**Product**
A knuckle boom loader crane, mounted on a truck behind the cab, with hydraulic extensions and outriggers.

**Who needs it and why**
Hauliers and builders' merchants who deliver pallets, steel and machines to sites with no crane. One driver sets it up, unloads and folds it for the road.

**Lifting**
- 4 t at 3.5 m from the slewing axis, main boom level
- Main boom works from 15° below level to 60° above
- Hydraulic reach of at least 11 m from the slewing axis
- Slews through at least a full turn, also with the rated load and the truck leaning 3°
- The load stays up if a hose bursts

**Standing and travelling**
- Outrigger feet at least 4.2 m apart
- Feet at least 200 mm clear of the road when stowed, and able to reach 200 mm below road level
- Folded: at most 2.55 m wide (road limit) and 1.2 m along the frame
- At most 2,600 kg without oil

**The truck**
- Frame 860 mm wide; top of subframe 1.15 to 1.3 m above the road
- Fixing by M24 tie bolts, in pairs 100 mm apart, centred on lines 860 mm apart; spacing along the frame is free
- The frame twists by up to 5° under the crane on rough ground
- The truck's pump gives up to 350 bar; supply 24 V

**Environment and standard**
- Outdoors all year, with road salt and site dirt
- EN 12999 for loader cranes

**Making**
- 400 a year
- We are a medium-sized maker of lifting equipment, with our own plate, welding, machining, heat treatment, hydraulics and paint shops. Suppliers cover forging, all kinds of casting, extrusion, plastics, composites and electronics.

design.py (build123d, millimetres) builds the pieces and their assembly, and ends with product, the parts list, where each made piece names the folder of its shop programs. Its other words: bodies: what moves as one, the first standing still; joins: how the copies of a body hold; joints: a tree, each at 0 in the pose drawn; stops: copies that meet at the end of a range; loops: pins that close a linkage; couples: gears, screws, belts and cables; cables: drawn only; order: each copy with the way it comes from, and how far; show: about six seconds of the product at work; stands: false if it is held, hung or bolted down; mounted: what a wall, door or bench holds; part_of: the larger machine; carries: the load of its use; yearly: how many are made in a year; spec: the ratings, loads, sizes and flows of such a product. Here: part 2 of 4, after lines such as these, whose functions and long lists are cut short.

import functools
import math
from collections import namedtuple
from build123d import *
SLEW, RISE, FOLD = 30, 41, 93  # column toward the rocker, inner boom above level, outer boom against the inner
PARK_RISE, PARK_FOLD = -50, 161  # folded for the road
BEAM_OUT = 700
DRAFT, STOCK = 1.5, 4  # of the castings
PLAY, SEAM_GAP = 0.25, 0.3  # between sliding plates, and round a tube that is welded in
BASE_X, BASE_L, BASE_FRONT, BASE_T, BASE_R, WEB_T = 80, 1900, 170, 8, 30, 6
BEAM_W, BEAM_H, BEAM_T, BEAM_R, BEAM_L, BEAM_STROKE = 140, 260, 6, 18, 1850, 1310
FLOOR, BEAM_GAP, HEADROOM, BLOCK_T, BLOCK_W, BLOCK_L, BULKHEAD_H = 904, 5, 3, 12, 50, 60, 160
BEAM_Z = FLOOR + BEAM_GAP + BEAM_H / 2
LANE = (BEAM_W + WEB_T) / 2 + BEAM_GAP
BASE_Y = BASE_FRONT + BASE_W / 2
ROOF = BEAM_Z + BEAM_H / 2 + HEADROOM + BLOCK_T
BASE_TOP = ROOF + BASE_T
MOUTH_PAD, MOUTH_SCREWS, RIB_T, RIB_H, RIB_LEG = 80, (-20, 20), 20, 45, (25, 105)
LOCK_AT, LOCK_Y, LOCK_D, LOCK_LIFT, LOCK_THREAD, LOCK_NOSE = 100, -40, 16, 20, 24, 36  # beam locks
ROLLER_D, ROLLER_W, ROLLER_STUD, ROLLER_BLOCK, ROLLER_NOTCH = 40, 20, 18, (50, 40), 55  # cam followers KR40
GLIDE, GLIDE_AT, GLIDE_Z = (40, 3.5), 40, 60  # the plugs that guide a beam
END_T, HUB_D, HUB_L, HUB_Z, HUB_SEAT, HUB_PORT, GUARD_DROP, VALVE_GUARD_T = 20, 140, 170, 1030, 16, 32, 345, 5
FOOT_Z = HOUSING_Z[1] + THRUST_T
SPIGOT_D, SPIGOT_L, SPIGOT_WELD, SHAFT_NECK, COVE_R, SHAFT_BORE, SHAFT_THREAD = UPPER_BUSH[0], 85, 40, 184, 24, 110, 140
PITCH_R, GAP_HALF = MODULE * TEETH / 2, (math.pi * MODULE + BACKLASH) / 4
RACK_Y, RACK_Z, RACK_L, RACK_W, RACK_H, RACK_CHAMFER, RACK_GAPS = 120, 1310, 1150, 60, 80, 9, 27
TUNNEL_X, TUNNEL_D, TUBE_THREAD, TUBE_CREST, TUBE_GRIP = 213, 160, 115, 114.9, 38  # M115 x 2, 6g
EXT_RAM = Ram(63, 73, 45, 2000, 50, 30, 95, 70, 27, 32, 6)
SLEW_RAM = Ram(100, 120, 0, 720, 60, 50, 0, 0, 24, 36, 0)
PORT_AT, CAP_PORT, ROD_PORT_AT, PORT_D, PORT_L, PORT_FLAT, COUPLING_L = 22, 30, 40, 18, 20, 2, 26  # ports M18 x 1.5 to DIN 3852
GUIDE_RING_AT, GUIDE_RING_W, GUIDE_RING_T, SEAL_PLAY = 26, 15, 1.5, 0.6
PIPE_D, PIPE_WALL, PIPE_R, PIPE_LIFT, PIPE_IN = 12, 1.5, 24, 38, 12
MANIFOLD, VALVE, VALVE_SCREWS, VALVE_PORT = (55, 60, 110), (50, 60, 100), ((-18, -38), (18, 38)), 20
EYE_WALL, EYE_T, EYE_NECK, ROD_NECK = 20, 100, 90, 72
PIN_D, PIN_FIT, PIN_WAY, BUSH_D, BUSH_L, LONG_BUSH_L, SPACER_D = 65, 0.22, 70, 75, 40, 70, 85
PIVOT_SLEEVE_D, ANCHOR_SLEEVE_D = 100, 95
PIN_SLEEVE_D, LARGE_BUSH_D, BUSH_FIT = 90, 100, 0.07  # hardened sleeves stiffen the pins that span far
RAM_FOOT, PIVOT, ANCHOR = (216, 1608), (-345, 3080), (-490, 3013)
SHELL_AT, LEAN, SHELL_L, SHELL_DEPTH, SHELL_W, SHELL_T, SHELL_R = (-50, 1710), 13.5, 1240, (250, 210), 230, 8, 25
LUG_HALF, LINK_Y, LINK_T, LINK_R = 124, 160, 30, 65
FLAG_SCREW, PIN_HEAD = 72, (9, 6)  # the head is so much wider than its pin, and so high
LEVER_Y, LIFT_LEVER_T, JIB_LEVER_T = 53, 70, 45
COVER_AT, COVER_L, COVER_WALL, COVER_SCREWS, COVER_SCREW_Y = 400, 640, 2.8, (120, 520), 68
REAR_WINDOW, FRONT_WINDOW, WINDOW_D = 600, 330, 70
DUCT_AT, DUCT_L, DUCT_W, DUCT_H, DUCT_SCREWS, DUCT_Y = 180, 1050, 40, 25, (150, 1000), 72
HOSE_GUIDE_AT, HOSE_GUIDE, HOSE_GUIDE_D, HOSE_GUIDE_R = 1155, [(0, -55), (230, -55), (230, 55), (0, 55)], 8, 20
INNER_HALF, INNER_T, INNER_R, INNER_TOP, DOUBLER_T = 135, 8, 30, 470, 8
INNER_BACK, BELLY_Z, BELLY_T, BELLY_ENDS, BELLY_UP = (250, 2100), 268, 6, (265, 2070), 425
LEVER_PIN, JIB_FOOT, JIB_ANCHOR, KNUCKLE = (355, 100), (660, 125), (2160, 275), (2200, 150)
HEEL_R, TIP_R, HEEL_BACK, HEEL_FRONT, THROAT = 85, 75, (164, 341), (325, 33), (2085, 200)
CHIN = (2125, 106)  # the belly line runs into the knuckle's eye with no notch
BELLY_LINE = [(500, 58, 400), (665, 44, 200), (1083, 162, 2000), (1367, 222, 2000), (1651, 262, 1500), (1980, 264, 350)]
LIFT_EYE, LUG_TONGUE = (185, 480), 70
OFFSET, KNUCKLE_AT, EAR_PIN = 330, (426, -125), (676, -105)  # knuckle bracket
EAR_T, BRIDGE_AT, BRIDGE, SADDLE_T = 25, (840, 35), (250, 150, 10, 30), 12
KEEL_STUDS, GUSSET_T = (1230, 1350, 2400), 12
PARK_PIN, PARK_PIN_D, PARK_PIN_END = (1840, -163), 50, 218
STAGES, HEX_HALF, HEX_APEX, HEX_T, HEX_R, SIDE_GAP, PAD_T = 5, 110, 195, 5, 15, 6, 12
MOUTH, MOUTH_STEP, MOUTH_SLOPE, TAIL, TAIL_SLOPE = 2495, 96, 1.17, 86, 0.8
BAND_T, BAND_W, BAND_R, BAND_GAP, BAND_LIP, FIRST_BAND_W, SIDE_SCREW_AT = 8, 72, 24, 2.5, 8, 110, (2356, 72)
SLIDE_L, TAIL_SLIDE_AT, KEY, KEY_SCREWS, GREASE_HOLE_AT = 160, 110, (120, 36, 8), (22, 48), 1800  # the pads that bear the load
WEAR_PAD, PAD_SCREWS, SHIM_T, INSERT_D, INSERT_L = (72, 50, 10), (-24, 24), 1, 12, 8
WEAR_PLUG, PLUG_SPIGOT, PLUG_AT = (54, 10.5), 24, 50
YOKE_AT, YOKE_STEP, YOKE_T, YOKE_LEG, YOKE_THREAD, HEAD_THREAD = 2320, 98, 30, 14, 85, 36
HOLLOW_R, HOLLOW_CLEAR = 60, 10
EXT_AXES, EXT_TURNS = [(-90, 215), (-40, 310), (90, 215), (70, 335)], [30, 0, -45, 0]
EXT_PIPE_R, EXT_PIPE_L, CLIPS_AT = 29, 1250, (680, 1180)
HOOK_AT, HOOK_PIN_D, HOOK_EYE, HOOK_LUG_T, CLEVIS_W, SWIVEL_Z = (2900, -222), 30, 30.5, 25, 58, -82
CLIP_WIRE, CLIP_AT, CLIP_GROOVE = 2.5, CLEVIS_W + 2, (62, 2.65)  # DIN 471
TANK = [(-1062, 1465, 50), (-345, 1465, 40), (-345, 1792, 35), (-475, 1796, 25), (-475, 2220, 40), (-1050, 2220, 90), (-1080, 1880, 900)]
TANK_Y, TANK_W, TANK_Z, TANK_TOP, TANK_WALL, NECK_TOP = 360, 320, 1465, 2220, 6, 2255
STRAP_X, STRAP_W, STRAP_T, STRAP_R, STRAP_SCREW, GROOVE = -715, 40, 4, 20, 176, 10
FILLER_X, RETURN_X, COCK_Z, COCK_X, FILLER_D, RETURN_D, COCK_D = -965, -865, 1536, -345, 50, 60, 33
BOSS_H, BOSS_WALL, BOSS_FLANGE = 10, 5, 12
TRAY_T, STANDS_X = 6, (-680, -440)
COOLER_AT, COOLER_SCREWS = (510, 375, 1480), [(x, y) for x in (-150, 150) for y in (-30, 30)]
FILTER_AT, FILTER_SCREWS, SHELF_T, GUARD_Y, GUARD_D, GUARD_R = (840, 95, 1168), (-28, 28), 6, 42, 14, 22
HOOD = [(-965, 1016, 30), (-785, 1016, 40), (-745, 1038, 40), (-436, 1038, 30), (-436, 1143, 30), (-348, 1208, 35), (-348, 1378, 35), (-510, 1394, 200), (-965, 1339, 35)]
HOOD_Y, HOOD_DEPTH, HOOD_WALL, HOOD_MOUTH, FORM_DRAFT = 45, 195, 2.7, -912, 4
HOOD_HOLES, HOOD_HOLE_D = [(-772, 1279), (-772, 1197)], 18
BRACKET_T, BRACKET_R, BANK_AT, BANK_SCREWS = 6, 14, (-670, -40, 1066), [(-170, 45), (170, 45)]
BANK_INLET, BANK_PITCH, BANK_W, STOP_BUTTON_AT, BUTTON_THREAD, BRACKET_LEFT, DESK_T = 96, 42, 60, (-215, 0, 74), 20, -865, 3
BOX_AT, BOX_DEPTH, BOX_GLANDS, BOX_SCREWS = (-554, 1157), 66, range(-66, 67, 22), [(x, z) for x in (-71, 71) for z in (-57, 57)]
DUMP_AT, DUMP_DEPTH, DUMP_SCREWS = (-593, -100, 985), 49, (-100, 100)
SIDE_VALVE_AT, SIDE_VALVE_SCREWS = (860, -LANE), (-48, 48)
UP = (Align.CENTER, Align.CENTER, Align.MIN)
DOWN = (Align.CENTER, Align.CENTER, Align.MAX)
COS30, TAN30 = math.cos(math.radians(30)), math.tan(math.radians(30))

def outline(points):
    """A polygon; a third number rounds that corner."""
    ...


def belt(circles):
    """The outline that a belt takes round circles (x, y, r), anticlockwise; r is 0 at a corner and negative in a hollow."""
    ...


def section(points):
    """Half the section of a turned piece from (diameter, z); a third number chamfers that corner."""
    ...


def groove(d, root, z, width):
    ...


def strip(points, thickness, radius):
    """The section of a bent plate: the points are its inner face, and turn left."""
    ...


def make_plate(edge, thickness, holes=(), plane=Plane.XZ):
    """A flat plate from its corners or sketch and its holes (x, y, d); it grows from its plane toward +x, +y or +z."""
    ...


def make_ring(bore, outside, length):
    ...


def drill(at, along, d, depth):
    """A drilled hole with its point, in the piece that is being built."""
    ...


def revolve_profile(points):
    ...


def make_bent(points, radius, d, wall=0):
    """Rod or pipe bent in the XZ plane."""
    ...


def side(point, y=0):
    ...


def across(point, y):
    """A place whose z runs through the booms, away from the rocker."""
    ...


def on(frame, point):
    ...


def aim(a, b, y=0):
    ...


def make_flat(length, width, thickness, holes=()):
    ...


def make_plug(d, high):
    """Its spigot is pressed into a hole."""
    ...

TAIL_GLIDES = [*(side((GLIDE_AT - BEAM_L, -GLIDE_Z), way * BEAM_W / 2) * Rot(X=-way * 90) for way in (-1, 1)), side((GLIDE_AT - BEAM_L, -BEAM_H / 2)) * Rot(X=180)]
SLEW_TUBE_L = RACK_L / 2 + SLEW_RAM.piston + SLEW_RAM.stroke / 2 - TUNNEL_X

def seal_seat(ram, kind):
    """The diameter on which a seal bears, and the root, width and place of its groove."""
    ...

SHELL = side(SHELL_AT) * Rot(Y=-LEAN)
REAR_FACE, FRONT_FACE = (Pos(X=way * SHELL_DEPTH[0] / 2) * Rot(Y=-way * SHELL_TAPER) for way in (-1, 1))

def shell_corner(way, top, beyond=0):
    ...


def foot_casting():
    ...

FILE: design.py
@functools.cache
def foot_cores():
    """One hollows the foot, one parts its lugs."""
    bore, seat = SPIGOT_D - 2 * STOCK, FOOT_Z + SPIGOT_L + 8
    with BuildPart() as hollow:
        for plane, radius in ((Plane.XY.offset(seat), SPIGOT_D / 2 + 3), (Plane(SHELL).offset(-15), 96)):
            with BuildSketch(plane):
                Circle(radius)
        loft()
        with Locations(SHELL * Pos(Z=-15)):
            Cylinder(96, 80, align=UP)
        with Locations((0, 0, seat)):
            Cylinder(bore / 2, 160, align=DOWN)
    with BuildPart() as slot:
        extrude(Plane.XZ * outline([(148, 1528), (360, 1528), (360, 1700), (96, 1700), (96, 1680), (148, 1600)]), EYE_T / 2 + 3, both=True, taper=DRAFT)
    return hollow.part, slot.part


def make_column_foot():
    with BuildPart() as foot:
        add(foot_casting())
        add(foot_cores(), mode=Mode.SUBTRACT)
        split(bisect_by=Plane.XY.offset(FOOT_Z))
        with Locations(SHELL):
            Box(300, 300, 20, align=UP, mode=Mode.SUBTRACT)
        with Locations((0, 0, FOOT_Z)):
            Cylinder(SPIGOT_D / 2, SPIGOT_L + 9, align=UP, mode=Mode.SUBTRACT)
        with Locations(across(RAM_FOOT, 0)):
            Hole(PIN_D / 2)
            with Locations((0, 0, LUG_HALF + 5), (0, 0, -LUG_HALF - 5)):
                Box(190, 130, 10, mode=Mode.SUBTRACT)
        drill((RAM_FOOT[0] - FLAG_SCREW, LUG_HALF, RAM_FOOT[1]), (0, -1, 0), 8, 22)
    return foot.part


@functools.cache
def head_casting():
    with BuildPart() as casting:
        edge = [shell_corner(-1, 1, -6), shell_corner(1, 1, -6), (-282, 3185, 70), (-566, 3056, 50), (-535, 2965, 50), (-462, 2945, 40)]
        extrude(Plane.XZ * outline(edge), SHELL_W / 2 + 4, both=True, taper=DRAFT)
        fillet([e for e in casting.edges() if abs(e.center().Y) > SHELL_W / 2 and Plane(SHELL).to_local_coords(e.center()).Z > SHELL_L], 25)
        for centre, radius, half in ((PIVOT, 72, LUG_HALF), (ANCHOR, 62, LINK_Y - 1)):
            with BuildSketch(Plane.XZ):
                with Locations(centre):
                    Circle(radius)
            extrude(amount=half + STOCK, both=True, taper=DRAFT)
    return casting.part


def pin_core(centre, d, half):
    with BuildPart() as core:
        with BuildSketch(Plane.XZ):
            with Locations(centre):
                Circle(d / 2 - STOCK)
        extrude(amount=half + 50, both=True, taper=DRAFT)
    return core.part


@functools.cache
def head_cores():
    """One hollows the head and leaves the pivot's bosses, one goes through the anchor."""
    with BuildPart() as core:
        edge = [on(SHELL, (-88, SHELL_L - 120)), on(SHELL, (88, SHELL_L - 120)), (*on(SHELL, (88, SHELL_L + 218)), 50), (*on(SHELL, (-45, SHELL_L + 195)), 40), (*on(SHELL, (-88, SHELL_L + 60)), 50)]
        extrude(Plane.XZ * outline(edge), LUG_HALF - BUSH_L - 2, both=True, taper=DRAFT)
        fillet([e for e in core.edges() if abs(e.center().Y) > 70 and Plane(SHELL).to_local_coords(e.center()).Z > SHELL_L - 100], 15)
        add(pin_core(PIVOT, BUSH_D, LUG_HALF))
    return core.part, pin_core(ANCHOR, BUSH_D, LINK_Y)


def make_column_head():
    with BuildPart() as head:
        add(head_casting())
        add(head_cores(), mode=Mode.SUBTRACT)
        split(bisect_by=Plane(SHELL).offset(SHELL_L))
        for centre, radius, half in ((PIVOT, 80, LUG_HALF), (ANCHOR, 64, LINK_Y - 1)):
            with Locations(across(centre, 0)):
                Hole(PIN_WAY / 2)
                with Locations((0, 0, half + 5), (0, 0, -half - 5)):
                    Cylinder(radius, 10, mode=Mode.SUBTRACT)
                    Cylinder(BUSH_D / 2, 10 + 2 * BUSH_L, mode=Mode.SUBTRACT)
    return head.part


def column_screws(way):
    """The tapped holes for the hose covers in the near (-1) or far (1) half; z looks out of the shell."""
    rear = [REAR_FACE * Pos(0, way * COVER_SCREW_Y, COVER_AT + z) * Rot(Y=-90) for z in COVER_SCREWS]
    return rear + [FRONT_FACE * Pos(0, DUCT_Y, DUCT_AT + z) * Rot(Y=90) for z in DUCT_SCREWS if way > 0]


WINDOWS = [REAR_FACE * Pos(Z=REAR_WINDOW) * Rot(Y=-90), FRONT_FACE * Pos(Z=FRONT_WINDOW) * Rot(Y=90)]  # for the hoses


def make_column_half(way):
    with BuildPart() as half:
        for inset, mode in ((0, Mode.ADD), (SHELL_T, Mode.SUBTRACT)):
            with BuildPart(mode=mode) as block:
                low, high = (depth / 2 - inset for depth in SHELL_DEPTH)
                extrude(Plane.XZ * outline([(-low, 0), (low, 0), (high, SHELL_L), (-high, SHELL_L)]), SHELL_W / 2 - inset, dir=(0, way, 0))
                fillet(block.edges().group_by(Axis.Y)[-(way > 0)].sort_by(SortBy.LENGTH)[2:], SHELL_R + SHELL_T - inset)
        with Locations(*column_screws(way)):
            Hole(3, 15)
        with Locations(*WINDOWS):
            Hole(WINDOW_D / 2, 15)
    return half.part


COVER_MOUTHS = [((COVER_L, y, 25), (-1, 0, 0), 32, 35) for y in (-18, 18)]


def cover_body(inset):
    """The hose cover's outer or inner face; z looks out of the column and x runs up it."""
    with BuildPart() as body:
        edge = [(15 + inset, inset - 56, 50 - inset), (COVER_L - 15 - inset, inset - 56, 24 - inset), (COVER_L - 15 - inset, 56 - inset, 24 - inset), (15 + inset, 56 - inset, 50 - inset)]
        extrude(outline(edge), 58 - inset, taper=FORM_DRAFT)
        fillet(body.edges().group_by(Axis.Z)[-1], 16 - inset)
        with Locations((COVER_L / 2, 0, COVER_WALL - inset)):
            Box(COVER_L + 100, 260, 20, align=DOWN)
        fillet(body.faces().filter_by(Axis.Z).sort_by(Axis.Z)[1].inner_wires()[0].edges(), 5 + inset)
    return body.part


def make_hose_cover():
    with BuildPart() as cover:
        add(cover_body(0))
        add(cover_body(COVER_WALL), mode=Mode.SUBTRACT)
        Box(COVER_L, 2 * COVER_SCREW_Y + 20, 100, align=(Align.MIN, Align.CENTER, Align.MIN), mode=Mode.INTERSECT)
        with Locations(*[(x, way * COVER_SCREW_Y) for x in COVER_SCREWS for way in (-1, 1)]):
            Hole(3.5)
        for hole in COVER_MOUTHS:
            drill(*hole)
    return cover.part


def make_hose_duct():
    with BuildPart() as duct:
        with BuildSketch(Plane.YZ):
            RectangleRounded(DUCT_W, DUCT_H, 4, align=UP[1:])
            offset(amount=-2, mode=Mode.SUBTRACT)
        extrude(amount=DUCT_L)
        with Locations(*[(x, 0, DUCT_H) for x in DUCT_SCREWS]):
            CounterBoreHole(3.3, 6.5, 10)
    return duct.part


def make_hose_guide():
    return make_bent(HOSE_GUIDE, HOSE_GUIDE_R, HOSE_GUIDE_D)


def make_parking_rest():
    """The hook on the column's flank, in whose throat the folded boom's pin lies."""
    back, floor = (round(v - PARK_PIN_D / 2 - 0.05, 1) for v in on(booms(PARK_RISE, PARK_FOLD)[1], PARK_PIN))
    return make_plate([(-135, 2318, 8), (-98, 2140, 15), (-30, 2155, 20), (60, floor - 14, 5), (60, floor, 5), (back, floor, PARK_PIN_D / 2), (back, 2278, 10)], 12)


# ======== Linkages and inner boom
def make_link(length):
    """A dog bone with hollow flanks."""
    with BuildPart() as link:
        with BuildSketch(Plane.XZ) as shape:
            with Locations((0, 0), (length, 0)):
                Circle(LINK_R)
            Rectangle(length, 66, align=(Align.MIN, Align.CENTER))
            fillet(shape.vertices().filter_by(lambda v: 30 < abs(v.Y) < 36), 140)
            with Locations((0, 0), (length, 0)):
                Circle(PIN_D / 2, mode=Mode.SUBTRACT)
        extrude(amount=-LINK_T)
        with Locations(*[across((x, 0), 0) for x in (FLAG_SCREW, length - FLAG_SCREW)]):
            Hole(4)
    return link.part


def make_lever(length, thickness):
    seats = [(0, 0, BUSH_D), (length, 0, LARGE_BUSH_D)]
    return make_plate(belt([(x, z, d / 2 + EYE_WALL) for x, z, d in seats]), thickness, seats)


def make_lever_sleeve():
    return make_ring(BUSH_D + 5, PIVOT_SLEEVE_D, 2 * LEVER_Y)


def make_pin(grip):
    """The head bears at z = 0; the groove takes a DIN 471 circlip, and the tip has a centre hole."""
    shank, (root, width), head, high = PIN_D - PIN_FIT, CLIP_GROOVE, PIN_D + PIN_HEAD[0], PIN_HEAD[1]
    with BuildPart() as pin:
        revolve(section([(0, -high), (head, -high, 2), (head, 0), (shank, 0), *groove(shank, root, grip + 0.5, width), (shank, grip + 9, 2), (10 * TAN30, grip + 9), (0, grip + 4)]), Axis.Z)
    return pin.part


def make_pin_flag():
    """Welded round a pin's head and screwed to the piece that holds the pin, so that it turns in its bushes only."""
    return make_plate(belt([(0, 0, 50), (FLAG_SCREW, 0, 18)]), PIN_HEAD[1], [(0, 0, PIN_D + PIN_HEAD[0] + SEAM_GAP), (FLAG_SCREW, 0, 9)], Plane.XY.offset(-PIN_HEAD[1]))


def flag_hole(pin, toward):
    return *on(aim(pin, toward), (FLAG_SCREW, 0)), 8


BOOM_HALF = INNER_HALF + DOUBLER_T
SPACERS = {"Foot spacer": (PIN_SLEEVE_D + 0.5, LARGE_BUSH_D, EYE_T / 2, INNER_HALF - INNER_T), "Lever washer": (PIN_D + 0.5, SPACER_D, LEVER_Y + LIFT_LEVER_T, INNER_HALF - INNER_T)}
PIN_SLEEVES = {"Rod sleeve": LINK_Y - 0.5, "Foot sleeve": INNER_HALF - INNER_T - 0.5}  # half the length


def make_spacer(name):
    bore, outside, inner, outer = SPACERS[name]
    return make_ring(bore, outside, outer - inner - 1)


def make_pin_sleeve(name):
    d, half = PIN_SLEEVE_D - PIN_FIT, PIN_SLEEVES[name]
    with BuildPart() as sleeve:
        revolve(section([(PIN_D, -half), (d, -half, 2), (d, half, 2), (PIN_D, half)]), Axis.Z)
    return sleeve.part


HEEL_PINS = {(0, 0): LEVER_PIN, LEVER_PIN: (0, 0), JIB_FOOT: LEVER_PIN}  # and where their flags point
HEEL_HOLES, HEEL_FLAGS = [(*p, PIN_D) for p in HEEL_PINS], [flag_hole(*pair) for pair in HEEL_PINS.items()]
TIP_HOLES, TIP_FLAG = [(*KNUCKLE, PIN_D), (*JIB_ANCHOR, ANCHOR_SLEEVE_D + SEAM_GAP)], flag_hole(KNUCKLE, THROAT)


def make_inner_side(way):
    """Half of the inner boom: a web with its top flange bent in to the middle."""
    inner, top, (back, front) = INNER_HALF - INNER_T, INNER_TOP - INNER_T, INNER_BACK
    with BuildPart() as web:
        extrude(Plane.YZ.offset(-200) * strip([(inner, -150), (inner, top), (0, top)], INNER_T, INNER_R), 2600, dir=(1, 0, 0))
        with BuildSketch(Plane.XZ):
            add(outline([(back, INNER_TOP + 1), (back, BELLY_UP), (178, BELLY_UP, 15), HEEL_BACK, HEEL_FRONT, *BELLY_LINE, CHIN, (front, BELLY_UP), (front, INNER_TOP + 1)]))
            add(belt([(0, 0, HEEL_R), (*HEEL_FRONT, 0), (*HEEL_BACK, 0)]))
            add(belt([(*KNUCKLE, HEEL_R), (*JIB_ANCHOR, TIP_R), (front, BELLY_UP, 0), (*CHIN, 0)]))
        extrude(amount=200, both=True, mode=Mode.INTERSECT)
        for x, z, d in HEEL_HOLES + TIP_HOLES + [*HEEL_FLAGS, TIP_FLAG] * (way > 0):
            with Locations(across((x, z), 0)):
                Hole(d / 2)
    return web.part if way > 0 else mirror(web.part, Plane.XZ)


def make_heel_doubler(way):
    edge = [(0, 0, 73), (325, 42, 0), (500, 66, 0), (*JIB_FOOT, 66), (850, 200, 6), (650, 194, 0), (425, 292, -70), (574, 400, 0), (715, 376, 5), (575, 422, 0), (205, 395, 15), (174, 335, 0)]
    return make_plate(belt(edge), DOUBLER_T, HEEL_HOLES + HEEL_FLAGS * (way > 0))

def make_tip_doubler():
    return make_plate(belt([(*KNUCKLE, HEEL_R - 12), (*JIB_ANCHOR, TIP_R - 8), (THROAT[0] + 25, THROAT[1] + 5, 15)]), DOUBLER_T, [*TIP_HOLES, TIP_FLAG])


def make_belly():
    (back, front), low = BELLY_ENDS, BELLY_Z + BELLY_T
    with BuildPart() as belly:
        extrude(Plane.XZ * strip([(back, BELLY_UP), (back, low), (front, low), (front, BELLY_UP)], BELLY_T, 20), INNER_HALF - INNER_T, both=True)
    return belly.part


def make_lifting_lug():
    """Stands on the belly plate's end; its tongue lies on the boom's roof, which takes the pull."""
    x, z, root, back = *LIFT_EYE, BELLY_ENDS[0] - BELLY_T, INNER_BACK[0]
    tongue = [(back, 450), (back, INNER_TOP), (back + LUG_TONGUE, INNER_TOP), (back + LUG_TONGUE, INNER_TOP + 10, 5)]
    return make_plate([(root, 320), (root, 420), *tongue, (x + 42, z + 40, 28), (x - 48, z + 22, 28), (x - 10, 400, 60)], 20, [(x, z, 21)])

# ======== Outer boom and extensions; stage 0 is the outer boom
def hexagon(stage):
    """Half the width, the shoulder's height and the ridge's height, outside."""
    half, apex = HEX_HALF - stage * (HEX_T + SIDE_GAP), HEX_APEX - stage * (HEX_T + PAD_T + PLAY) / COS30
    return half, apex - half * TAN30, apex


def ends(stage, up):
    """Where the tail and the mouth lie along the boom, at the top (1) or the bottom (-1)."""
    rise = hexagon(stage)[1] - 25
    return TAIL + 10 * (stage > 0) - up * rise * TAIL_SLOPE, MOUTH + stage * MOUTH_STEP - up * rise * MOUTH_SLOPE, up * rise


def face_width(stage):
    """Of a sloping face, from the ridge to where its bend begins."""
    return hexagon(stage)[0] / COS30 - (HEX_R + HEX_T) * TAN30


def slant(stage, x, way, up):
    """A place in the middle of a sloping face, z outward."""
    return Pos(x, 0, up * hexagon(stage)[2]) * Rot(X=-way * (90 - up * 60)) * Pos(Y=way * up * face_width(stage) / 2)


def tail_places(stage, up):
    """The load presses two pads against the roof; two plugs below carry the idle stage."""
    return [slant(stage, ends(stage, up)[0] + (TAIL_SLIDE_AT if up > 0 else PLUG_AT), way, up) for way in (-1, 1) if stage]


def lining(stage, x, up):
    """Two places on the inside of this stage, over the next one's faces."""
    return [slant(stage + 1, x, way, up) * Pos(Z=PAD_T + PLAY) for way in (-1, 1) if stage < STAGES - 1]


def mouth_places(stage, up):
    """The next stage lies on two pads below; two shimmed pads above take up the play."""
    return lining(stage, YOKE_AT + stage * YOKE_STEP + YOKE_T / 2 if up > 0 else ends(stage, -1)[1] - SLIDE_L / 2, up)


def pad_screws(stage, up):
    return [place * Pos(x, 0, HEX_T) for place in mouth_places(stage, up) for x in (PAD_SCREWS if up > 0 else KEY_SCREWS)]


def make_hex_half(stage, way):
    half, shoulder, apex = hexagon(stage)
    half, apex = half - HEX_T, apex - HEX_T / COS30
    (tail_top, top, z), (tail_low, low, _) = ends(stage, 1), ends(stage, -1)
    with BuildPart() as shell:
        extrude(Plane.YZ * strip([(0, -apex), (half, half * TAN30 - apex), (half, apex - half * TAN30), (0, apex)], HEX_T, HEX_R), low + 1, dir=(1, 0, 0))
        if way < 0:
            mirror(about=Plane.XZ, mode=Mode.REPLACE)
        edge = [(tail_top, 250), (tail_top, z), (tail_low, -z), (tail_low, -250), (low, -250), (low, -z), (top, z), (top, 250)]
        extrude(Plane.XZ * outline(edge), 150, both=True, mode=Mode.INTERSECT)
        greasing = lining(stage, GREASE_HOLE_AT, 1)  # the pads of the next stage's tail pass under these holes
        for places, d in ((tail_places(stage, -1), PLUG_SPIGOT), (pad_screws(stage, 1) + pad_screws(stage, -1), 9), (greasing, 6)):
            for place in places:
                with Locations(place):
                    Hole(d / 2, 25)
        if stage == 0:
            with Locations(across(SIDE_SCREW_AT, 0)):
                Hole(4.5)
        if stage == STAGES - 1:  # for the pin of a manual extension
            with Locations(across((low - 135, -15), 0)):
                Hole(22)
    return shell.part


def make_band(stage):
    half, shoulder, apex = hexagon(stage)
    (_, top, z), (_, low, _), drop, wide = ends(stage, 1), ends(stage, -1), BAND_GAP / COS30, BAND_W if stage else FIRST_BAND_W
    with BuildPart() as band:
        extrude(Plane.YZ * strip([(-half, z + 10), (-half, -shoulder - drop), (0, -apex - drop), (half, -shoulder - drop), (half, z + 10)], BAND_T, BAND_R), low + 1, dir=(1, 0, 0))
        edge = [(low - wide, -250), (low, -250), (low, -z), (top, z), (top, z + BAND_LIP), (top - wide, z + BAND_LIP), (top - wide, z), (low - wide, -z)]
        extrude(Plane.XZ * outline(edge), 150, both=True, mode=Mode.INTERSECT)
        for place in pad_screws(stage, -1):
            with Locations(place):
                Hole(8, 15)
        if stage == 0:
            with Locations(across(SIDE_SCREW_AT, 0)):
                Hole(4)
    return band.part


def make_yoke(stage):
    """Straddles the roof, with a leg down to the band on each side; takes the rod of the cylinder before it and the collar of the next, and lets the later ones pass; the rod finds its line before it is nutted."""
    half, shoulder, apex = hexagon(stage)
    eyes = [(EXT_AXES[k], rim, d) for k, rim, d in ((stage - 1, 38, HEAD_THREAD + 4), (stage, 58, YOKE_THREAD + 1)) if 0 <= k < len(EXT_AXES)]
    inner, outer, bend = half + SEAM_GAP, half + YOKE_LEG, HEX_R + HEX_T
    toe = ends(stage, 1)[2] + BAND_LIP if stage < STAGES - 1 else ends(stage - 1, 1)[2]  # the last one keeps clear of the mouth behind it
    rims = [*[rim for way in (-1, 1) for rim in ((way * outer, toe, 0), (way * (outer - bend), shoulder + YOKE_LEG, bend))], *[(*at, rim) for at, rim, _ in eyes]]
    outermost = [max(rims, key=lambda c: Vector(c[:2]).rotate(Axis.Z, -turn).X + c[2]) for turn in range(360)]
    with BuildPart() as yoke:
        with BuildSketch(Plane.YZ):
            add(belt([c for k, c in enumerate(outermost) if c != outermost[k - 1]]))
            add(outline([(-inner, 0), (inner, 0), (inner, apex - inner * TAN30, bend), (0, apex), (-inner, apex - inner * TAN30, bend)]), mode=Mode.SUBTRACT)
            for at, d in [(at, d) for at, _, d in eyes] + [(at, EXT_RAM.collar + 8) for at in EXT_AXES[stage + 1:]]:
                with Locations(at):
                    Circle(d / 2, mode=Mode.SUBTRACT)
            if stage > 1:  # a hollow in its edge clears the pipe at the tip of the rod behind it
                y, z = EXT_AXES[stage - 2]
                with Locations((y + math.copysign(HOLLOW_R - HOLLOW_CLEAR, y), z)):
                    Circle(HOLLOW_R, mode=Mode.SUBTRACT)
        extrude(amount=YOKE_T)
    return yoke.part


def make_tip_gusset():
    """Braces the last yoke against its rod; it stands on the band's far leg, in line with the web."""
    _, mouth, z = ends(STAGES - 1, 1)
    tip, root = mouth - YOKE_AT - (STAGES - 1) * YOKE_STEP - YOKE_T, z + BAND_LIP
    return make_plate([(0, root), (tip, root), (tip, root + 50), (35, 230, 200), (25, 280), (0, 280)], GUSSET_T)


def make_key(tapped=False):
    long, wide, high = KEY
    return make_plate(outline([(x * long / 2, y * wide / 2, 6) for x, y in ((-1, -1), (1, -1), (1, 1), (-1, 1))]), high, [(x, 0, 8) for x in KEY_SCREWS if tapped], Plane.XY)


def make_slide_pad(stage):
    """A frame round its key, as wide as the stage's face: it bears at the ridge and at the bend, and its window holds grease."""
    with BuildPart() as pad:
        with BuildSketch():
            RectangleRounded(SLIDE_L, math.floor(face_width(stage)) - 5, 4)
            RectangleRounded(KEY[0] + 2 * PLAY, KEY[1] + 2 * PLAY, 6, mode=Mode.SUBTRACT)
        extrude(amount=PAD_T)
    return pad.part


def make_wear_pad():
    return make_flat(*WEAR_PAD, [(x, 0, INSERT_D) for x in PAD_SCREWS])


def make_pad_shim():  # none to two are fitted, as the stage needs
    return make_flat(*WEAR_PAD[:2], SHIM_T, [(x, 0, 9) for x in PAD_SCREWS])


def make_wear_plug():
    return make_plug(*WEAR_PLUG)


def make_saddle():  # spreads the bridge's load over the outer boom's web
    x = BRIDGE_AT[0]
    return make_plate([(x - 230, -112, 40), (x + 300, -112, 40), (x + 300, 118, 40), (x - 230, 118, 40)], SADDLE_T)


BRIDGE_L = OFFSET + LUG_HALF - HEX_HALF - SADDLE_T


def make_bridge():  # carries the ears beside the outer boom
    long, high, wall, radius = BRIDGE
    with BuildPart() as bridge:
        with BuildSketch(Plane.XZ):
            RectangleRounded(long, high, radius)
            offset(amount=-wall, mode=Mode.SUBTRACT)
        extrude(amount=-BRIDGE_L)
    return bridge.part


def make_ear():  # goes right round the bridge
    (x, z), (bx, bz), (long, high, _, radius), rim = KNUCKLE_AT, BRIDGE_AT, BRIDGE, 25
    back, front, low, top = bx - long / 2 - rim, bx + long / 2 + rim, bz - high / 2 - rim, bz + high / 2 + rim
    with BuildSketch() as edge:
        add(outline([(x - 78, z - 84, 76), (EAR_PIN[0] + 15, z - 50, 70), (front, low, radius + rim), (front, top, radius + rim), (back, top, radius + rim), (x - 78, z + 40, 70)]))
        with Locations((bx + 0.5, bz + 0.5)):  # the bridge lies in one corner of its window
            RectangleRounded(long + 1, high + 1, radius, mode=Mode.SUBTRACT)
    return make_plate(edge.sketch, EAR_T, [(x, z, PIVOT_SLEEVE_D + SEAM_GAP), (*EAR_PIN, PIN_D), (EAR_PIN[0] + FLAG_SCREW, EAR_PIN[1], 8)])


BUSH_SLEEVES = {"Pivot sleeve": (PIVOT_SLEEVE_D, LUG_HALF, BUSH_L), "Anchor sleeve": (ANCHOR_SLEEVE_D, LINK_Y - 1, LONG_BUSH_L)}


def make_bush_sleeve(name):
    outside, half, seat = BUSH_SLEEVES[name]
    with BuildPart() as sleeve:
        add(make_ring(PIN_WAY, outside, 2 * half))
        with Locations((0, 0, 0), (0, 0, 2 * half)):
            Cylinder(BUSH_D / 2, 2 * seat, mode=Mode.SUBTRACT)
    return sleeve.part


def make_hook_pin():
    shank, head, high, tip = HOOK_PIN_D - PIN_FIT, HOOK_PIN_D + PIN_HEAD[0], PIN_HEAD[1], CLIP_AT + 12
    with BuildPart() as pin:
        revolve(section([(0, -high), (head, -high, 2), (head, 0), (shank, 0), (shank, tip, 2), (10 * TAN30, tip), (0, tip - 5)]), Axis.Z)
        with Locations(Pos(Z=CLIP_AT) * Rot(Y=90)):
            Hole(CLIP_WIRE / 2 + 0.25)
    return pin.part


def make_hook_lug():
    x, z = HOOK_AT
    keel = -hexagon(STAGES - 1)[2] - (BAND_GAP - BAND_R) / COS30 - BAND_R - BAND_T
    return make_plate([(x - 36, keel), (x - 36, z - 36, 35), (x + 36, z - 36, 35), (x + 36, keel)], HOOK_LUG_T, [(x, z, HOOK_EYE)])


KEEL = -HEX_APEX + HEX_T * TAN30 / 2


def make_boom_rest():  # the skid on which the boom is laid down on the truck's body
    return make_plate([(-70, KEEL), (-55, KEEL - 30, 12), (55, KEEL - 30, 12), (70, KEEL)], 20)


def make_parking_pin():
    """Stands on the boom's far lower face, and reaches across to the hook on the column."""
    with BuildPart() as pin:
        with Locations(across(PARK_PIN, 0)):
            Cylinder(PARK_PIN_D / 2, PARK_PIN_END, align=UP)
        split(bisect_by=Plane(slant(0, 0, 1, -1)))
    return pin.part


def make_clamp_block():  # takes the hose guides of an attachment
    return make_flat(28, 70, 15, [(0, y, 8) for y in (-22, 22)])


# ======== Tank, covers and brackets
@functools.cache
def tank_body(inset=0):
    """The tank's outer or inner face."""
    with BuildPart() as tank:
        with BuildSketch(Plane.XZ):
            add(outline(TANK))
            if inset:
                offset(amount=-inset, mode=Mode.REPLACE)
        extrude(amount=TANK_W / 2 - inset, both=True)
        fillet(tank.edges().group_by(Axis.Y)[0] + tank.edges().group_by(Axis.Y)[-1], 30 - inset)
        floor = STRAP_W / 2 + 1.6 + inset * math.tan(math.radians(22.5))
        with BuildPart(mode=Mode.SUBTRACT):  # the strap's groove
            with Locations((STRAP_X, 0, (TANK_Z + TANK_TOP) / 2)):
                Box(2 * (floor + GROOVE + 5), 2 * TANK_W, 3 * TANK_W)
            for x, flare in ((-floor - GROOVE - 5, GROOVE + 5), (-floor, 0), (floor, 0), (floor + GROOVE + 5, GROOVE + 5)):
                with BuildSketch(Plane.YZ.offset(STRAP_X + x)), Locations((0, (TANK_Z + TANK_TOP) / 2)):
                    RectangleRounded(TANK_W - 2 * (GROOVE + inset - flare), TANK_TOP - TANK_Z - 2 * (GROOVE + inset - flare), STRAP_R - inset + flare)
            loft(ruled=True, mode=Mode.SUBTRACT)
        for x, radius in ((floor, 5 + inset), (floor + GROOVE, 18 - inset)):
            fillet([e for e in tank.edges() if all(abs(abs(v.X - STRAP_X) - x) < 0.01 for v in e.vertices()) and abs((e % 0.5).X) < 0.01], radius)
        with BuildPart(mode=Mode.SUBTRACT) as scoop:  # the level window
            with Locations((-985, -TANK_W / 2 - 12, 2065)):
                Box(66 + 2 * inset, 56 + 2 * inset, 190 + 2 * inset)
            fillet(scoop.edges(), 24 + inset)
        fillet([e for face in tank.faces().sort_by(Axis.Y)[:2] for wire in face.inner_wires() for e in wire.edges()], 16 - inset)
        with BuildPart() as neck:
            with BuildSketch(Plane.XY.offset(TANK_TOP - 70)):
                with Locations(((FILLER_X + RETURN_X) / 2, 0)):
                    RectangleRounded(220 - 2 * inset, 130 - 2 * inset, 40 - inset)
            extrude(amount=NECK_TOP - TANK_TOP + 70 - inset)
            fillet(neck.edges().group_by(Axis.Z)[-1], 15 - inset)
        fillet([e for e in tank.edges() if TANK_TOP - 60 < e.center().Z < TANK_TOP - inset + 1 and abs(e.center().Y) < 70 and neck.part.distance_to(e @ 0.5) < 0.01 and abs((e % 0.5).Z) < 0.9], 9 + inset)
    return tank.part


TANK_PORTS = [((FILLER_X, 0, NECK_TOP), (0, 0, -1), FILLER_D), ((RETURN_X, 0, NECK_TOP), (0, 0, -1), RETURN_D), ((COCK_X, 0, COCK_Z), (-1, 0, 0), COCK_D)]


def make_tank():
    with BuildPart() as tank:
        add(tank_body())
        add(tank_body(TANK_WALL), mode=Mode.SUBTRACT)
        for at, along, d in TANK_PORTS:
            drill(at, along, d + 2 * BOSS_WALL, 20)
    return tank.part


STRAP_HALF, STRAP_TOP, STRAP_LOW, STRAP_TOE = TANK_W / 2 - GROOVE + STRAP_T / 2, TANK_TOP - GROOVE + STRAP_T / 2, TANK_Z + STRAP_T / 2, STRAP_SCREW + 20
STRAP_PATH = [(-STRAP_TOE, STRAP_LOW), (-STRAP_HALF, STRAP_LOW), (-STRAP_HALF, STRAP_TOP), (STRAP_HALF, STRAP_TOP), (STRAP_HALF, STRAP_LOW), (STRAP_TOE, STRAP_LOW)]
STRAP_RADII = [6, STRAP_R + STRAP_T / 2, STRAP_R + STRAP_T / 2, 6]


def make_strap():
    with BuildPart() as strap:
        with BuildLine(Plane.YZ):
            FilletPolyline(*STRAP_PATH, radius=STRAP_RADII)
        with BuildSketch(Plane.XZ.offset(STRAP_TOE)):
            with Locations((0, STRAP_LOW)):
                Rectangle(STRAP_W, STRAP_T)
        sweep()
        with Locations((0, -STRAP_SCREW, STRAP_LOW), (0, STRAP_SCREW, STRAP_LOW)):
            Hole(3.3, 5)
    return strap.part


def make_tank_tray():
    y = STRAP_TOE + 4
    edge = [(-900, -130, 20), (STRAP_X - 50, -130, 10), (STRAP_X - 35, -y, 12), (STRAP_X + 35, -y, 12), (STRAP_X + 50, -130, 10), (-400, -130, 20)]
    return make_plate(edge + [(x, -y, r) for x, y, r in edge[::-1]], TRAY_T, [(STRAP_X, s * STRAP_SCREW, 6) for s in (-1, 1)], Plane.XY)


def make_tank_stand():
    top = TANK_Z - TRAY_T
    return make_plate([(BASE_Y - 115, BASE_TOP), (BASE_Y + 115, BASE_TOP), (TANK_Y + 120, top), (TANK_Y - 120, top)], TRAY_T, [(BASE_Y + 15, 1320, 130)], Plane.YZ)


def make_cooler_arm():
    top = COOLER_AT[2] - TRAY_T
    return make_plate([(140, BASE_TOP), (260, BASE_TOP), (260, 1400, 40), (490, top), (290, top), (140, 1410, 30)], 12)


def make_cooler_tray():
    return make_plate([(-235, -60, 20), (225, -60, 20), (225, 60, 20), (-235, 60, 20)], TRAY_T, [(*p, 9) for p in COOLER_SCREWS], Plane.XY)


def make_filter_shelf():
    x, y, z = FILTER_AT
    with BuildPart() as shelf:
        extrude(Plane.YZ.offset(670) * strip([(BASE_FRONT - SHELF_T, z - 80), (BASE_FRONT - SHELF_T, z), (28, z)], SHELF_T, BRACKET_R), 265, dir=(1, 0, 0))
        with Locations(*[(x + dx, y, z) for dx in FILTER_SCREWS]):
            Hole(4.5, 10)
    return shelf.part


GUARDS = {"High guard": [(688, 0), (688, 105), (745, 175), (822, 105), (822, 0)], "Low guard": [(845, 0), (845, 105), (920, 105), (920, 0)]}


def make_guard(name):
    return make_bent(GUARDS[name], GUARD_R, GUARD_D)


def hood_body(inset=0):
    """The valve cover's outer or inner face; z looks toward the rocker."""
    with BuildPart() as body:
        with BuildSketch():
            add(outline(HOOD))
            if inset:
                offset(amount=-inset, mode=Mode.REPLACE)
        extrude(amount=HOOD_DEPTH - inset, taper=FORM_DRAFT)
        fillet(body.edges().group_by(Axis.Z)[-1], 14 - inset)
        with BuildSketch(Plane.XY.offset(HOOD_DEPTH - inset)):  # sunk panel
            with Locations((-705, 1281)):
                RectangleRounded(190 + 0.63 * inset, 72 + 0.63 * inset, 18 + 0.32 * inset)
        extrude(amount=-6, taper=55, mode=Mode.SUBTRACT)
    return body.part


def make_valve_cover():
    """Its outer end is trimmed open: the operator stands there at the levers."""
    with BuildPart() as cover:
        add(hood_body())
        add(hood_body(HOOD_WALL), mode=Mode.SUBTRACT)
        split(bisect_by=Plane.YZ.offset(HOOD_MOUTH))
        with Locations(*[(BOX_AT[0] + x, BOX_AT[1] + z, HOOD_DEPTH) for x, z in BOX_SCREWS]):
            Hole(3.5, 10)
        with Locations(*[(*at, HOOD_DEPTH) for at in HOOD_HOLES]):
            Hole(HOOD_HOLE_D / 2, 20)
    return cover.part


def make_lever_desk():
    z = BANK_AT[2] - DESK_T - 1
    with BuildPart() as desk:
        extrude(Plane.XZ * strip([(BRACKET_LEFT, z), (-935, z), (-1003, z - 32)], DESK_T, 6), 75, both=True)
    return desk.part


def make_bracket(left, right, shelf, front, lip, lip_holes, shelf_holes=()):
    """A shelf that is welded to the cross beam, with its front edge turned up."""
    with BuildPart() as bracket:
        extrude(Plane.YZ.offset(left) * strip([(front + BRACKET_T, lip), (front + BRACKET_T, shelf), (BASE_FRONT, shelf)], BRACKET_T, BRACKET_R), right - left, dir=(1, 0, 0))
        for place, d in [(across((x, z), front), d) for x, z, d in lip_holes] + [(Pos(x, y, shelf), d) for x, y, d in shelf_holes]:
            with Locations(place):
                Hole(d / 2, 10)
    return bracket.part


def make_bank_bracket():
    x, y, z = BANK_AT
    return make_bracket(BRACKET_LEFT, -475, z, HOOD_Y - HOOD_DEPTH + HOOD_WALL, 1232, [(BOX_AT[0] + dx, BOX_AT[1] + dz, 6) for dx, dz in BOX_SCREWS], [(x + dx, y + dy, 6) for dx, dy in BANK_SCREWS])


def make_dump_bracket():
    x, y, z = DUMP_AT
    return make_bracket(BRACKET_LEFT, -470, 922, y, 1012, [(x + dx, z, 6) for dx in DUMP_SCREWS])


def make_type_plate():
    return make_plate([(380, 1068, 4), (476, 1068, 4), (476, 1138, 4), (380, 1138, 4)], 2)


# ======== Bought parts
SCREW_HEADS = {"ISO4017": {6: (10, 4), 8: (13, 5.3), 10: (16, 6.4), 20: (30, 12.5)}, "ISO4762": {6: (10, 6), 8: (13, 8)}, "ISO7380": {6: (10.5, 3.3), 8: (14, 4.4)}}


def make_screw(name):
    standard, size = name.split(" M")
    d, length = map(int, size.split("x"))
    wide, high = SCREW_HEADS[standard][d]
    with BuildPart() as screw:
        Cylinder(d / 2, length, align=DOWN)
        if standard == "ISO4017":
            with BuildSketch():
                RegularPolygon(wide / 2, 6, major_radius=False)
            extrude(amount=high)
        else:
            Cone(wide / 2, wide * (0.25 if standard == "ISO7380" else 0.48), high, align=UP)
    return screw.part


def make_circlip(root, outside, thickness, slit):
    with BuildPart() as clip:
        add(make_ring(root, outside, thickness))
        Box(outside, slit, 2 * thickness, align=(Align.MIN, Align.CENTER, Align.CENTER), mode=Mode.SUBTRACT)
    return clip.part


def make_ring_clip():
    """One spring wire: its leg goes through the hook's pin, and its ring snaps round the pin's end."""
    with BuildPart() as clip:
        Cylinder(CLIP_WIRE / 2, HOOK_PIN_D + 10, rotation=(0, 90, 0))
        with Locations((0, 0, CLIP_WIRE - 0.6)):
            Torus((HOOK_PIN_D + CLIP_WIRE) / 2 + 0.2, CLIP_WIRE / 2, rotation=(0, 0, 90))
    return clip.part


def make_locknut(thread, outside, thickness):
    with BuildPart() as nut:
        add(make_ring(thread, outside, thickness))
        with PolarLocations(outside / 2, 4):
            Box(6, 7, 2 * thickness, mode=Mode.SUBTRACT)
    return nut.part

def make_thin_nut(thread, flats, thickness):
    with BuildPart() as nut:
        with BuildSketch():
            RegularPolygon(flats / 2, 6, major_radius=False)
            Circle(thread / 2, mode=Mode.SUBTRACT)
        extrude(amount=thickness)
    return nut.part


def make_seal(ram, kind):
    """Free, in the place of its groove: it is squeezed 15%, and fills the groove to 85% at most."""
    bears, root, width, place = seal_seat(ram, kind)
    free, low, high = root + (bears - root) / 0.85, place + SEAL_PLAY, place + width - SEAL_PLAY
    corner = 0.4 * min(abs(free - root) / 2, high - low)
    return revolve_profile([(root, low, corner), (free, low, corner), (free, high, corner), (root, high, corner)])


def make_guide_ring(ram):
    return make_circlip(ram.bore - 2 * GUIDE_RING_T, ram.bore - 0.06, GUIDE_RING_W - 0.2, 3)


def make_roller():
    """The stud's shoulder is at z = 0."""
    return revolve_profile([(0, -36), (ROLLER_STUD, -36, 1), (ROLLER_STUD, 0), (32, 0), (32, 1), (ROLLER_D, 1, 1), (ROLLER_D, ROLLER_W + 1, 1), (0, ROLLER_W + 1)])


def make_port_plug():
    with BuildPart() as plug:
        Cylinder(PORT_D / 2, 12, align=DOWN)
        Cylinder(12, 4, align=UP)
    return plug.part

def make_coupling():
    """A stud coupling with its cutting ring and nut."""
    with BuildPart() as coupling:
        add(make_port_plug())
        add(make_thin_nut(9, 22, COUPLING_L))
        with Locations((0, 0, COUPLING_L)):
            CounterBoreHole(4.5, PIPE_D / 2, PIPE_IN)
    return coupling.part


def make_slew_valve():
    """Its hollow screw holds it on the cap's port; the line enters along -x, and the pilot line at its side."""
    with BuildPart() as valve:
        add(make_port_plug())
        Cylinder(13, 26, align=UP)
        add(Pos(Z=26) * make_thin_nut(8, 22, 7))
        with Locations(Plane((0, 0, 17), z_dir=(-1, 0, 0))):
            Cylinder(8, 120, align=UP)
        with Locations((-85, 0, 4)):
            Box(50, 34, 28, align=UP)
    return valve.part


def make_pipe_clip():
    with BuildPart() as clip:
        with BuildSketch():
            Circle(EXT_RAM.od / 2 + 1.5)
            add(outline([(30, -11), (2 * EXT_PIPE_R + 11, -11, 10), (2 * EXT_PIPE_R + 11, 11, 10), (30, 11)]))
            Circle(EXT_RAM.od / 2, mode=Mode.SUBTRACT)
            with Locations((2 * EXT_PIPE_R, 0)):
                Circle(PIPE_D / 2, mode=Mode.SUBTRACT)
        extrude(amount=16)
    return clip.part


def make_lock_body():
    """A spring plunger: its head bears at z = 0."""
    with BuildPart() as body:
        revolve(section([(LOCK_D + 0.1, -LOCK_NOSE), (LOCK_THREAD, -LOCK_NOSE), (LOCK_THREAD, 0), (8.2, 0), (8.2, -4), (LOCK_D + 0.1, -4)]), Axis.Z)
        add(make_thin_nut(8.2, 30, 10))
    return body.part


def make_lock_pin():
    tip, shoulder = -LOCK_NOSE - LOCK_LIFT, -4 - LOCK_LIFT
    return revolve_profile([(0, tip), (LOCK_D, tip, 2), (LOCK_D, shoulder), (8, shoulder), (8, 10), (40, 10, 2), (40, 34, 5), (0, 34)])


def make_grease_nipple():
    with BuildPart() as nipple:
        revolve(section([(0, -6), (6, -6), (6, 3), (4, 5), (4, 7), (6.5, 8), (6.5, 11, 1.5), (0, 11)]), Axis.Z)
        add(make_thin_nut(3, 7, 3))
    return nipple.part


def make_grommet():
    return revolve_profile([(WINDOW_D - 8, -SHELL_T - 3), (WINDOW_D + 14, -SHELL_T - 3), *groove(WINDOW_D + 14, WINDOW_D, -SHELL_T, SHELL_T), (WINDOW_D + 14, 3), (WINDOW_D - 8, 3)])


def make_valve(sensor=False):
    high, wide, long = VALVE
    with BuildPart() as valve:
        Box(high, wide, long, align=(Align.MIN, Align.CENTER, Align.CENTER))
        chamfer(valve.edges().filter_by(Axis.Z), 3)
        with Locations(Plane((high / 2, 0, 0), z_dir=(0, 0, 1))):  # cartridges
            Cylinder(10, long + 60)
        with Locations(*[Plane((high / 2, 0, z), z_dir=(0, 1, 0)) for z in (-VALVE_PORT, VALVE_PORT)]):  # hose nipples
            Cylinder(9, wide + 30)
        if sensor:
            with Locations((high / 2, wide / 3, -long / 2)):
                Cylinder(8, 40, align=DOWN)
        with Locations(*[Plane((high, y, z), z_dir=(1, 0, 0)) for y, z in VALVE_SCREWS]):
            Hole(4.5)
    return valve.part


def make_hook():
    """Clevis, swivel and hook; the pin lies along y through the origin."""
    with BuildPart() as hook:
        extrude(Plane.XZ * outline([(-34, 32, 30), (-46, -85, 15), (0, -118, 20), (46, -85, 15), (34, 32, 30)]), CLEVIS_W / 2, both=True)
        with Locations((0, 0, -45)):
            Box(100, HOOK_LUG_T + 2, 100, align=UP, mode=Mode.SUBTRACT)
        with Locations(across((0, 0), 0)):
            Hole(HOOK_PIN_D / 2)
        extrude(Plane.XZ * outline([(-29, SWIVEL_Z, 6), (29, SWIVEL_Z, 6), (27, -36, 6), (-27, -36, 6)]), CLEVIS_W, both=True, mode=Mode.SUBTRACT)
        spine = [(0, -105, 0, 15, 15), (3, -138, -20, 19, 16), (36, -176, -35, 21, 16), (62, -222, 0, 21, 17), (46, -266, 45, 20, 17), (4, -281, 90, 19, 16), (-38, -265, 135, 16, 14), (-58, -230, 165, 11, 10), (-74, -203, 145, 5, 5)]
        for x, z, turn, a, b in spine:
            with BuildSketch(Plane(side((x, z)) * Rot(Y=turn))):
                Ellipse(a, b)
        loft()
    return hook.part


def make_swivel_nut():
    with BuildPart() as nut:
        with BuildSketch(Plane.XY.offset(SWIVEL_Z)):
            RegularPolygon(23, 6)
        extrude(amount=30)
    return nut.part


def make_hook_latch():
    with BuildPart() as latch:
        extrude(Plane.XZ * outline([(-10, -128), (-38, -126, 8), (-68, -212), (-58, -216), (-24, -152)]), 9, both=True)
        add(make_hook(), mode=Mode.SUBTRACT)
    return latch.part.solids().sort_by(SortBy.VOLUME)[-1]


def make_shackle():
    with BuildPart() as shackle:
        add(Rot(Z=90) * make_bent([(-24, 18), (-24, 100), (24, 100), (24, 18)], 23, 17))
        with Locations(across((0, 0), 0)):
            with Locations((0, 0, -23), (0, 0, 23)):
                Cylinder(23, 26)
            Hole(10)
    return shackle.part


def make_cooler():
    with BuildPart() as cooler:
        Box(355, 90, 50, align=UP)
        with Locations((36, 0, 50)):
            Box(420, 90, 378, align=UP)
            with Locations((-36, 0, 378)):
                Box(348, 80, 22, align=UP)
            with Locations((188, 0, 378)):
                Cylinder(21, 20, align=UP)
            with Locations(*[(-28, -45, 14 * k) for k in range(1, 27)]):  # air ways
                Box(335, 12, 6, mode=Mode.SUBTRACT)
            with Locations(across((-20, 190), 45)):  # fan
                Cylinder(170, 55, align=UP)
                Cylinder(55, 105, align=UP)
        with Locations(*COOLER_SCREWS):
            Hole(4, 20)
    return cooler.part


def make_pressure_filter():
    with BuildPart() as unit:
        revolve(section([(0, -300), (20, -300), (20, -280), (68, -280, 8), (68, -108), (82, -108, 3), (82, 0), (0, 0)]), Axis.Z)
        Box(94, 84, 62, align=DOWN)
        with Locations(Plane((0, 0, -35), z_dir=(1, 0, 0))):
            Cylinder(16, 190)
        with Locations(*[(x, 0) for x in FILTER_SCREWS]):
            Hole(4, 20)
    return unit.part


def make_tank_boss(d):
    spigot, flange = d + 2 * BOSS_WALL, d + 2 * BOSS_FLANGE
    return revolve_profile([(d, -BOSS_H - 12), (spigot, -BOSS_H - 12), (spigot, -BOSS_H), (flange, -BOSS_H), (flange, 0, 2), (d, 0)])


def make_tank_fitting(neck, body, high):
    with BuildPart() as fitting:
        revolve(section([(0, -22), (neck, -22, 2), (neck, 0), (body, 0, 2), (body, high, 6), (0, high)]), Axis.Z)
    return fitting.part


def make_return_filter():
    with BuildPart() as unit:
        add(make_tank_fitting(RETURN_D, 104, 56))
        with Locations(Plane((0, 0, 27), z_dir=(1, 0, 0))):
            Cylinder(19, 85, align=UP)
    return unit.part


def make_suction_cock():
    with BuildPart() as cock:
        add(make_tank_fitting(COCK_D, 50, 140))
        with Locations((0, 0, 85)):
            Box(58, 58, 55)
            with Locations((-29, 0, -8)):
                Box(40, 16, 24, align=(Align.MAX, Align.CENTER, Align.CENTER))
    return cock.part


def make_valve_bank():
    """Four sections stand on the inlet, each with its solenoid at one end and its hand lever at the other."""
    with BuildPart() as bank:
        Box(370, 110, 12, align=UP)
        with Locations((STOP_BUTTON_AT[0], 0, 12)):
            Box(280, BANK_W, BANK_INLET - 12, align=(Align.MIN, Align.CENTER, Align.MIN))
        for k in range(4):
            with Locations((0, 0, BANK_INLET + BANK_PITCH * k)):
                Box(130, BANK_W, BANK_PITCH, align=UP)
                with Locations((100, 0, 3)):
                    Box(70, 44, BANK_PITCH - 6, align=UP)
            add(Plane((-65, 0, BANK_INLET + BANK_PITCH * (k + 0.5)), z_dir=(-1, 0, 0)) * revolve_profile([(0, 0), (30, 0), (30, 30), (8, 35), (8, 130), (20, 135), (20, 190, 4), (0, 190)]))
        with Locations(*BANK_SCREWS):
            Hole(3.3, 13)
        drill(STOP_BUTTON_AT, (1, 0, 0), BUTTON_THREAD, 16)
    return bank.part


def make_stop_button():
    return revolve_profile([(0, -12), (BUTTON_THREAD, -12), (BUTTON_THREAD, 0), (28, 0), (28, 22), (40, 22), (40, 38, 7), (0, 38)])


def make_side_valve():
    with BuildPart() as valve:
        Box(120, 70, 8, align=UP)
        Box(70, 70, 265, align=UP)
        for z in (78, 118, 158):
            add(Plane((30, 0, z), z_dir=(1, 0, 0)) * revolve_profile([(0, 0), (8, 0), (8, 105), (16, 107), (16, 160, 3), (0, 160)]))
        with Locations(*[(x, 0) for x in SIDE_VALVE_SCREWS]):
            Hole(4.5, 9)
    return valve.part


def make_control_box():
    with BuildPart() as box:
        with BuildSketch(Plane.XZ):
            RectangleRounded(172, 145, 10)
        extrude(amount=BOX_DEPTH)
        chamfer(box.edges().group_by(Axis.Y)[0], 3)
        with Locations(*[(x, -30, -72) for x in BOX_GLANDS]):  # six cable glands, and the socket for the truck's 24 V
            Cylinder(10, 28, align=DOWN)
        with Locations(*[across(p, 0) for p in BOX_SCREWS]):
            Hole(3.3)
    return box.part


def make_dump_valve():
    with BuildPart() as valve:
        Box(230, DUMP_DEPTH, 108, align=(Align.CENTER, Align.MAX, Align.CENTER))
        with Locations((-58, -DUMP_DEPTH, 18), (50, -DUMP_DEPTH, -18)):  # solenoids
            Box(66, 45, 52, align=(Align.CENTER, Align.MAX, Align.CENTER))
        add(side((-110, -45), -25) * Rot(Y=-98) * revolve_profile([(0, 0), (9, 0), (9, 170), (20, 172), (20, 245, 3), (0, 245)]))  # hand lever
        with Locations(*[across((x, 0), 0) for x in DUMP_SCREWS]):
            Hole(3.3)
    return valve.part


# ======== Where everything stands
def at(places, piece, shift=Location()):
    return [place * shift * piece for place in places]


def meet(a, reach_a, b, reach_b):
    """Where a link from a meets a lever from b."""
    span = math.dist(a, b)
    turn = math.degrees(math.acos((reach_a**2 + span**2 - reach_b**2) / (2 * reach_a * span)))
    return on(aim(a, b) * Rot(Y=turn), (reach_a, 0))


BASE = Pos(BASE_X, BASE_Y)
LANES = [BASE * Rot(Z=turn) * Pos(BASE_L / 2, LANE) for turn in (180, 0)]  # the mouths, left and right
BEAMS = [lane * Pos(BEAM_OUT, 0, BEAM_Z) for lane in LANES]
ROLLER_AXES = [lane * Pos(ROLLER_BLOCK[0] / 2 - ROLLER_NOTCH, 0, FLOOR + BEAM_GAP - ROLLER_D / 2 - 0.1) for lane in LANES]  # under each beam at its mouth, and under the roof at its tail
ROLLER_AXES += [beam * Pos(-BEAM_L - BLOCK_T - ROLLER_BLOCK[0] / 2, 0, ROOF - BEAM_Z - ROLLER_D / 2 - 0.1) for beam in BEAMS]
ROLLERS = [axis * Pos(Y=ROLLER_W / 2 + 1) * Rot(X=90) for axis in ROLLER_AXES]
GLIDES = [lane * side((-GLIDE_AT, BEAM_Z + GLIDE_Z), way * (BEAM_W / 2 + BEAM_GAP)) * Rot(X=way * 90) for lane in LANES for way in (1, -1)] + [beam * place for beam in BEAMS for place in TAIL_GLIDES]
LEG_AXES = [Pos((beam * Pos(END_T + HUB_L / 2)).position.X, beam.position.Y, HUB_Z) for beam in BEAMS]
MOUTH_SCREW_PLACES = [lane * Pos(-MOUTH_PAD / 2, y, BASE_TOP) for lane in LANES for y in MOUTH_SCREWS]
LOCKS = [lane * Pos(-LOCK_AT, LOCK_Y, BASE_TOP + LOCK_THREAD) for lane in LANES]
SIDE_VALVES = [BASE * Rot(Z=turn) * Pos(*SIDE_VALVE_AT, BASE_TOP) for turn in (180, 0)]
RACK_SHIFT = math.radians(SLEW) * PITCH_R
RACK = Pos(RACK_SHIFT, RACK_Y, RACK_Z)
SLEW_TUBES = [Pos(way * (TUNNEL_X + SLEW_TUBE_L), RACK_Y, RACK_Z) * Rot(Y=-way * 90) * Rot(Z=way * 90) for way in (-1, 1)]
SLEW_PISTONS = [RACK * Pos(way * (RACK_L / 2 + SLEW_RAM.piston)) * Rot(Y=-way * 90) for way in (-1, 1)]
SLEW_VALVES = [tube * Pos(SLEW_RAM.od / 2 - PORT_FLAT, 0, -CAP_PORT) * Rot(Y=90) for tube in SLEW_TUBES]
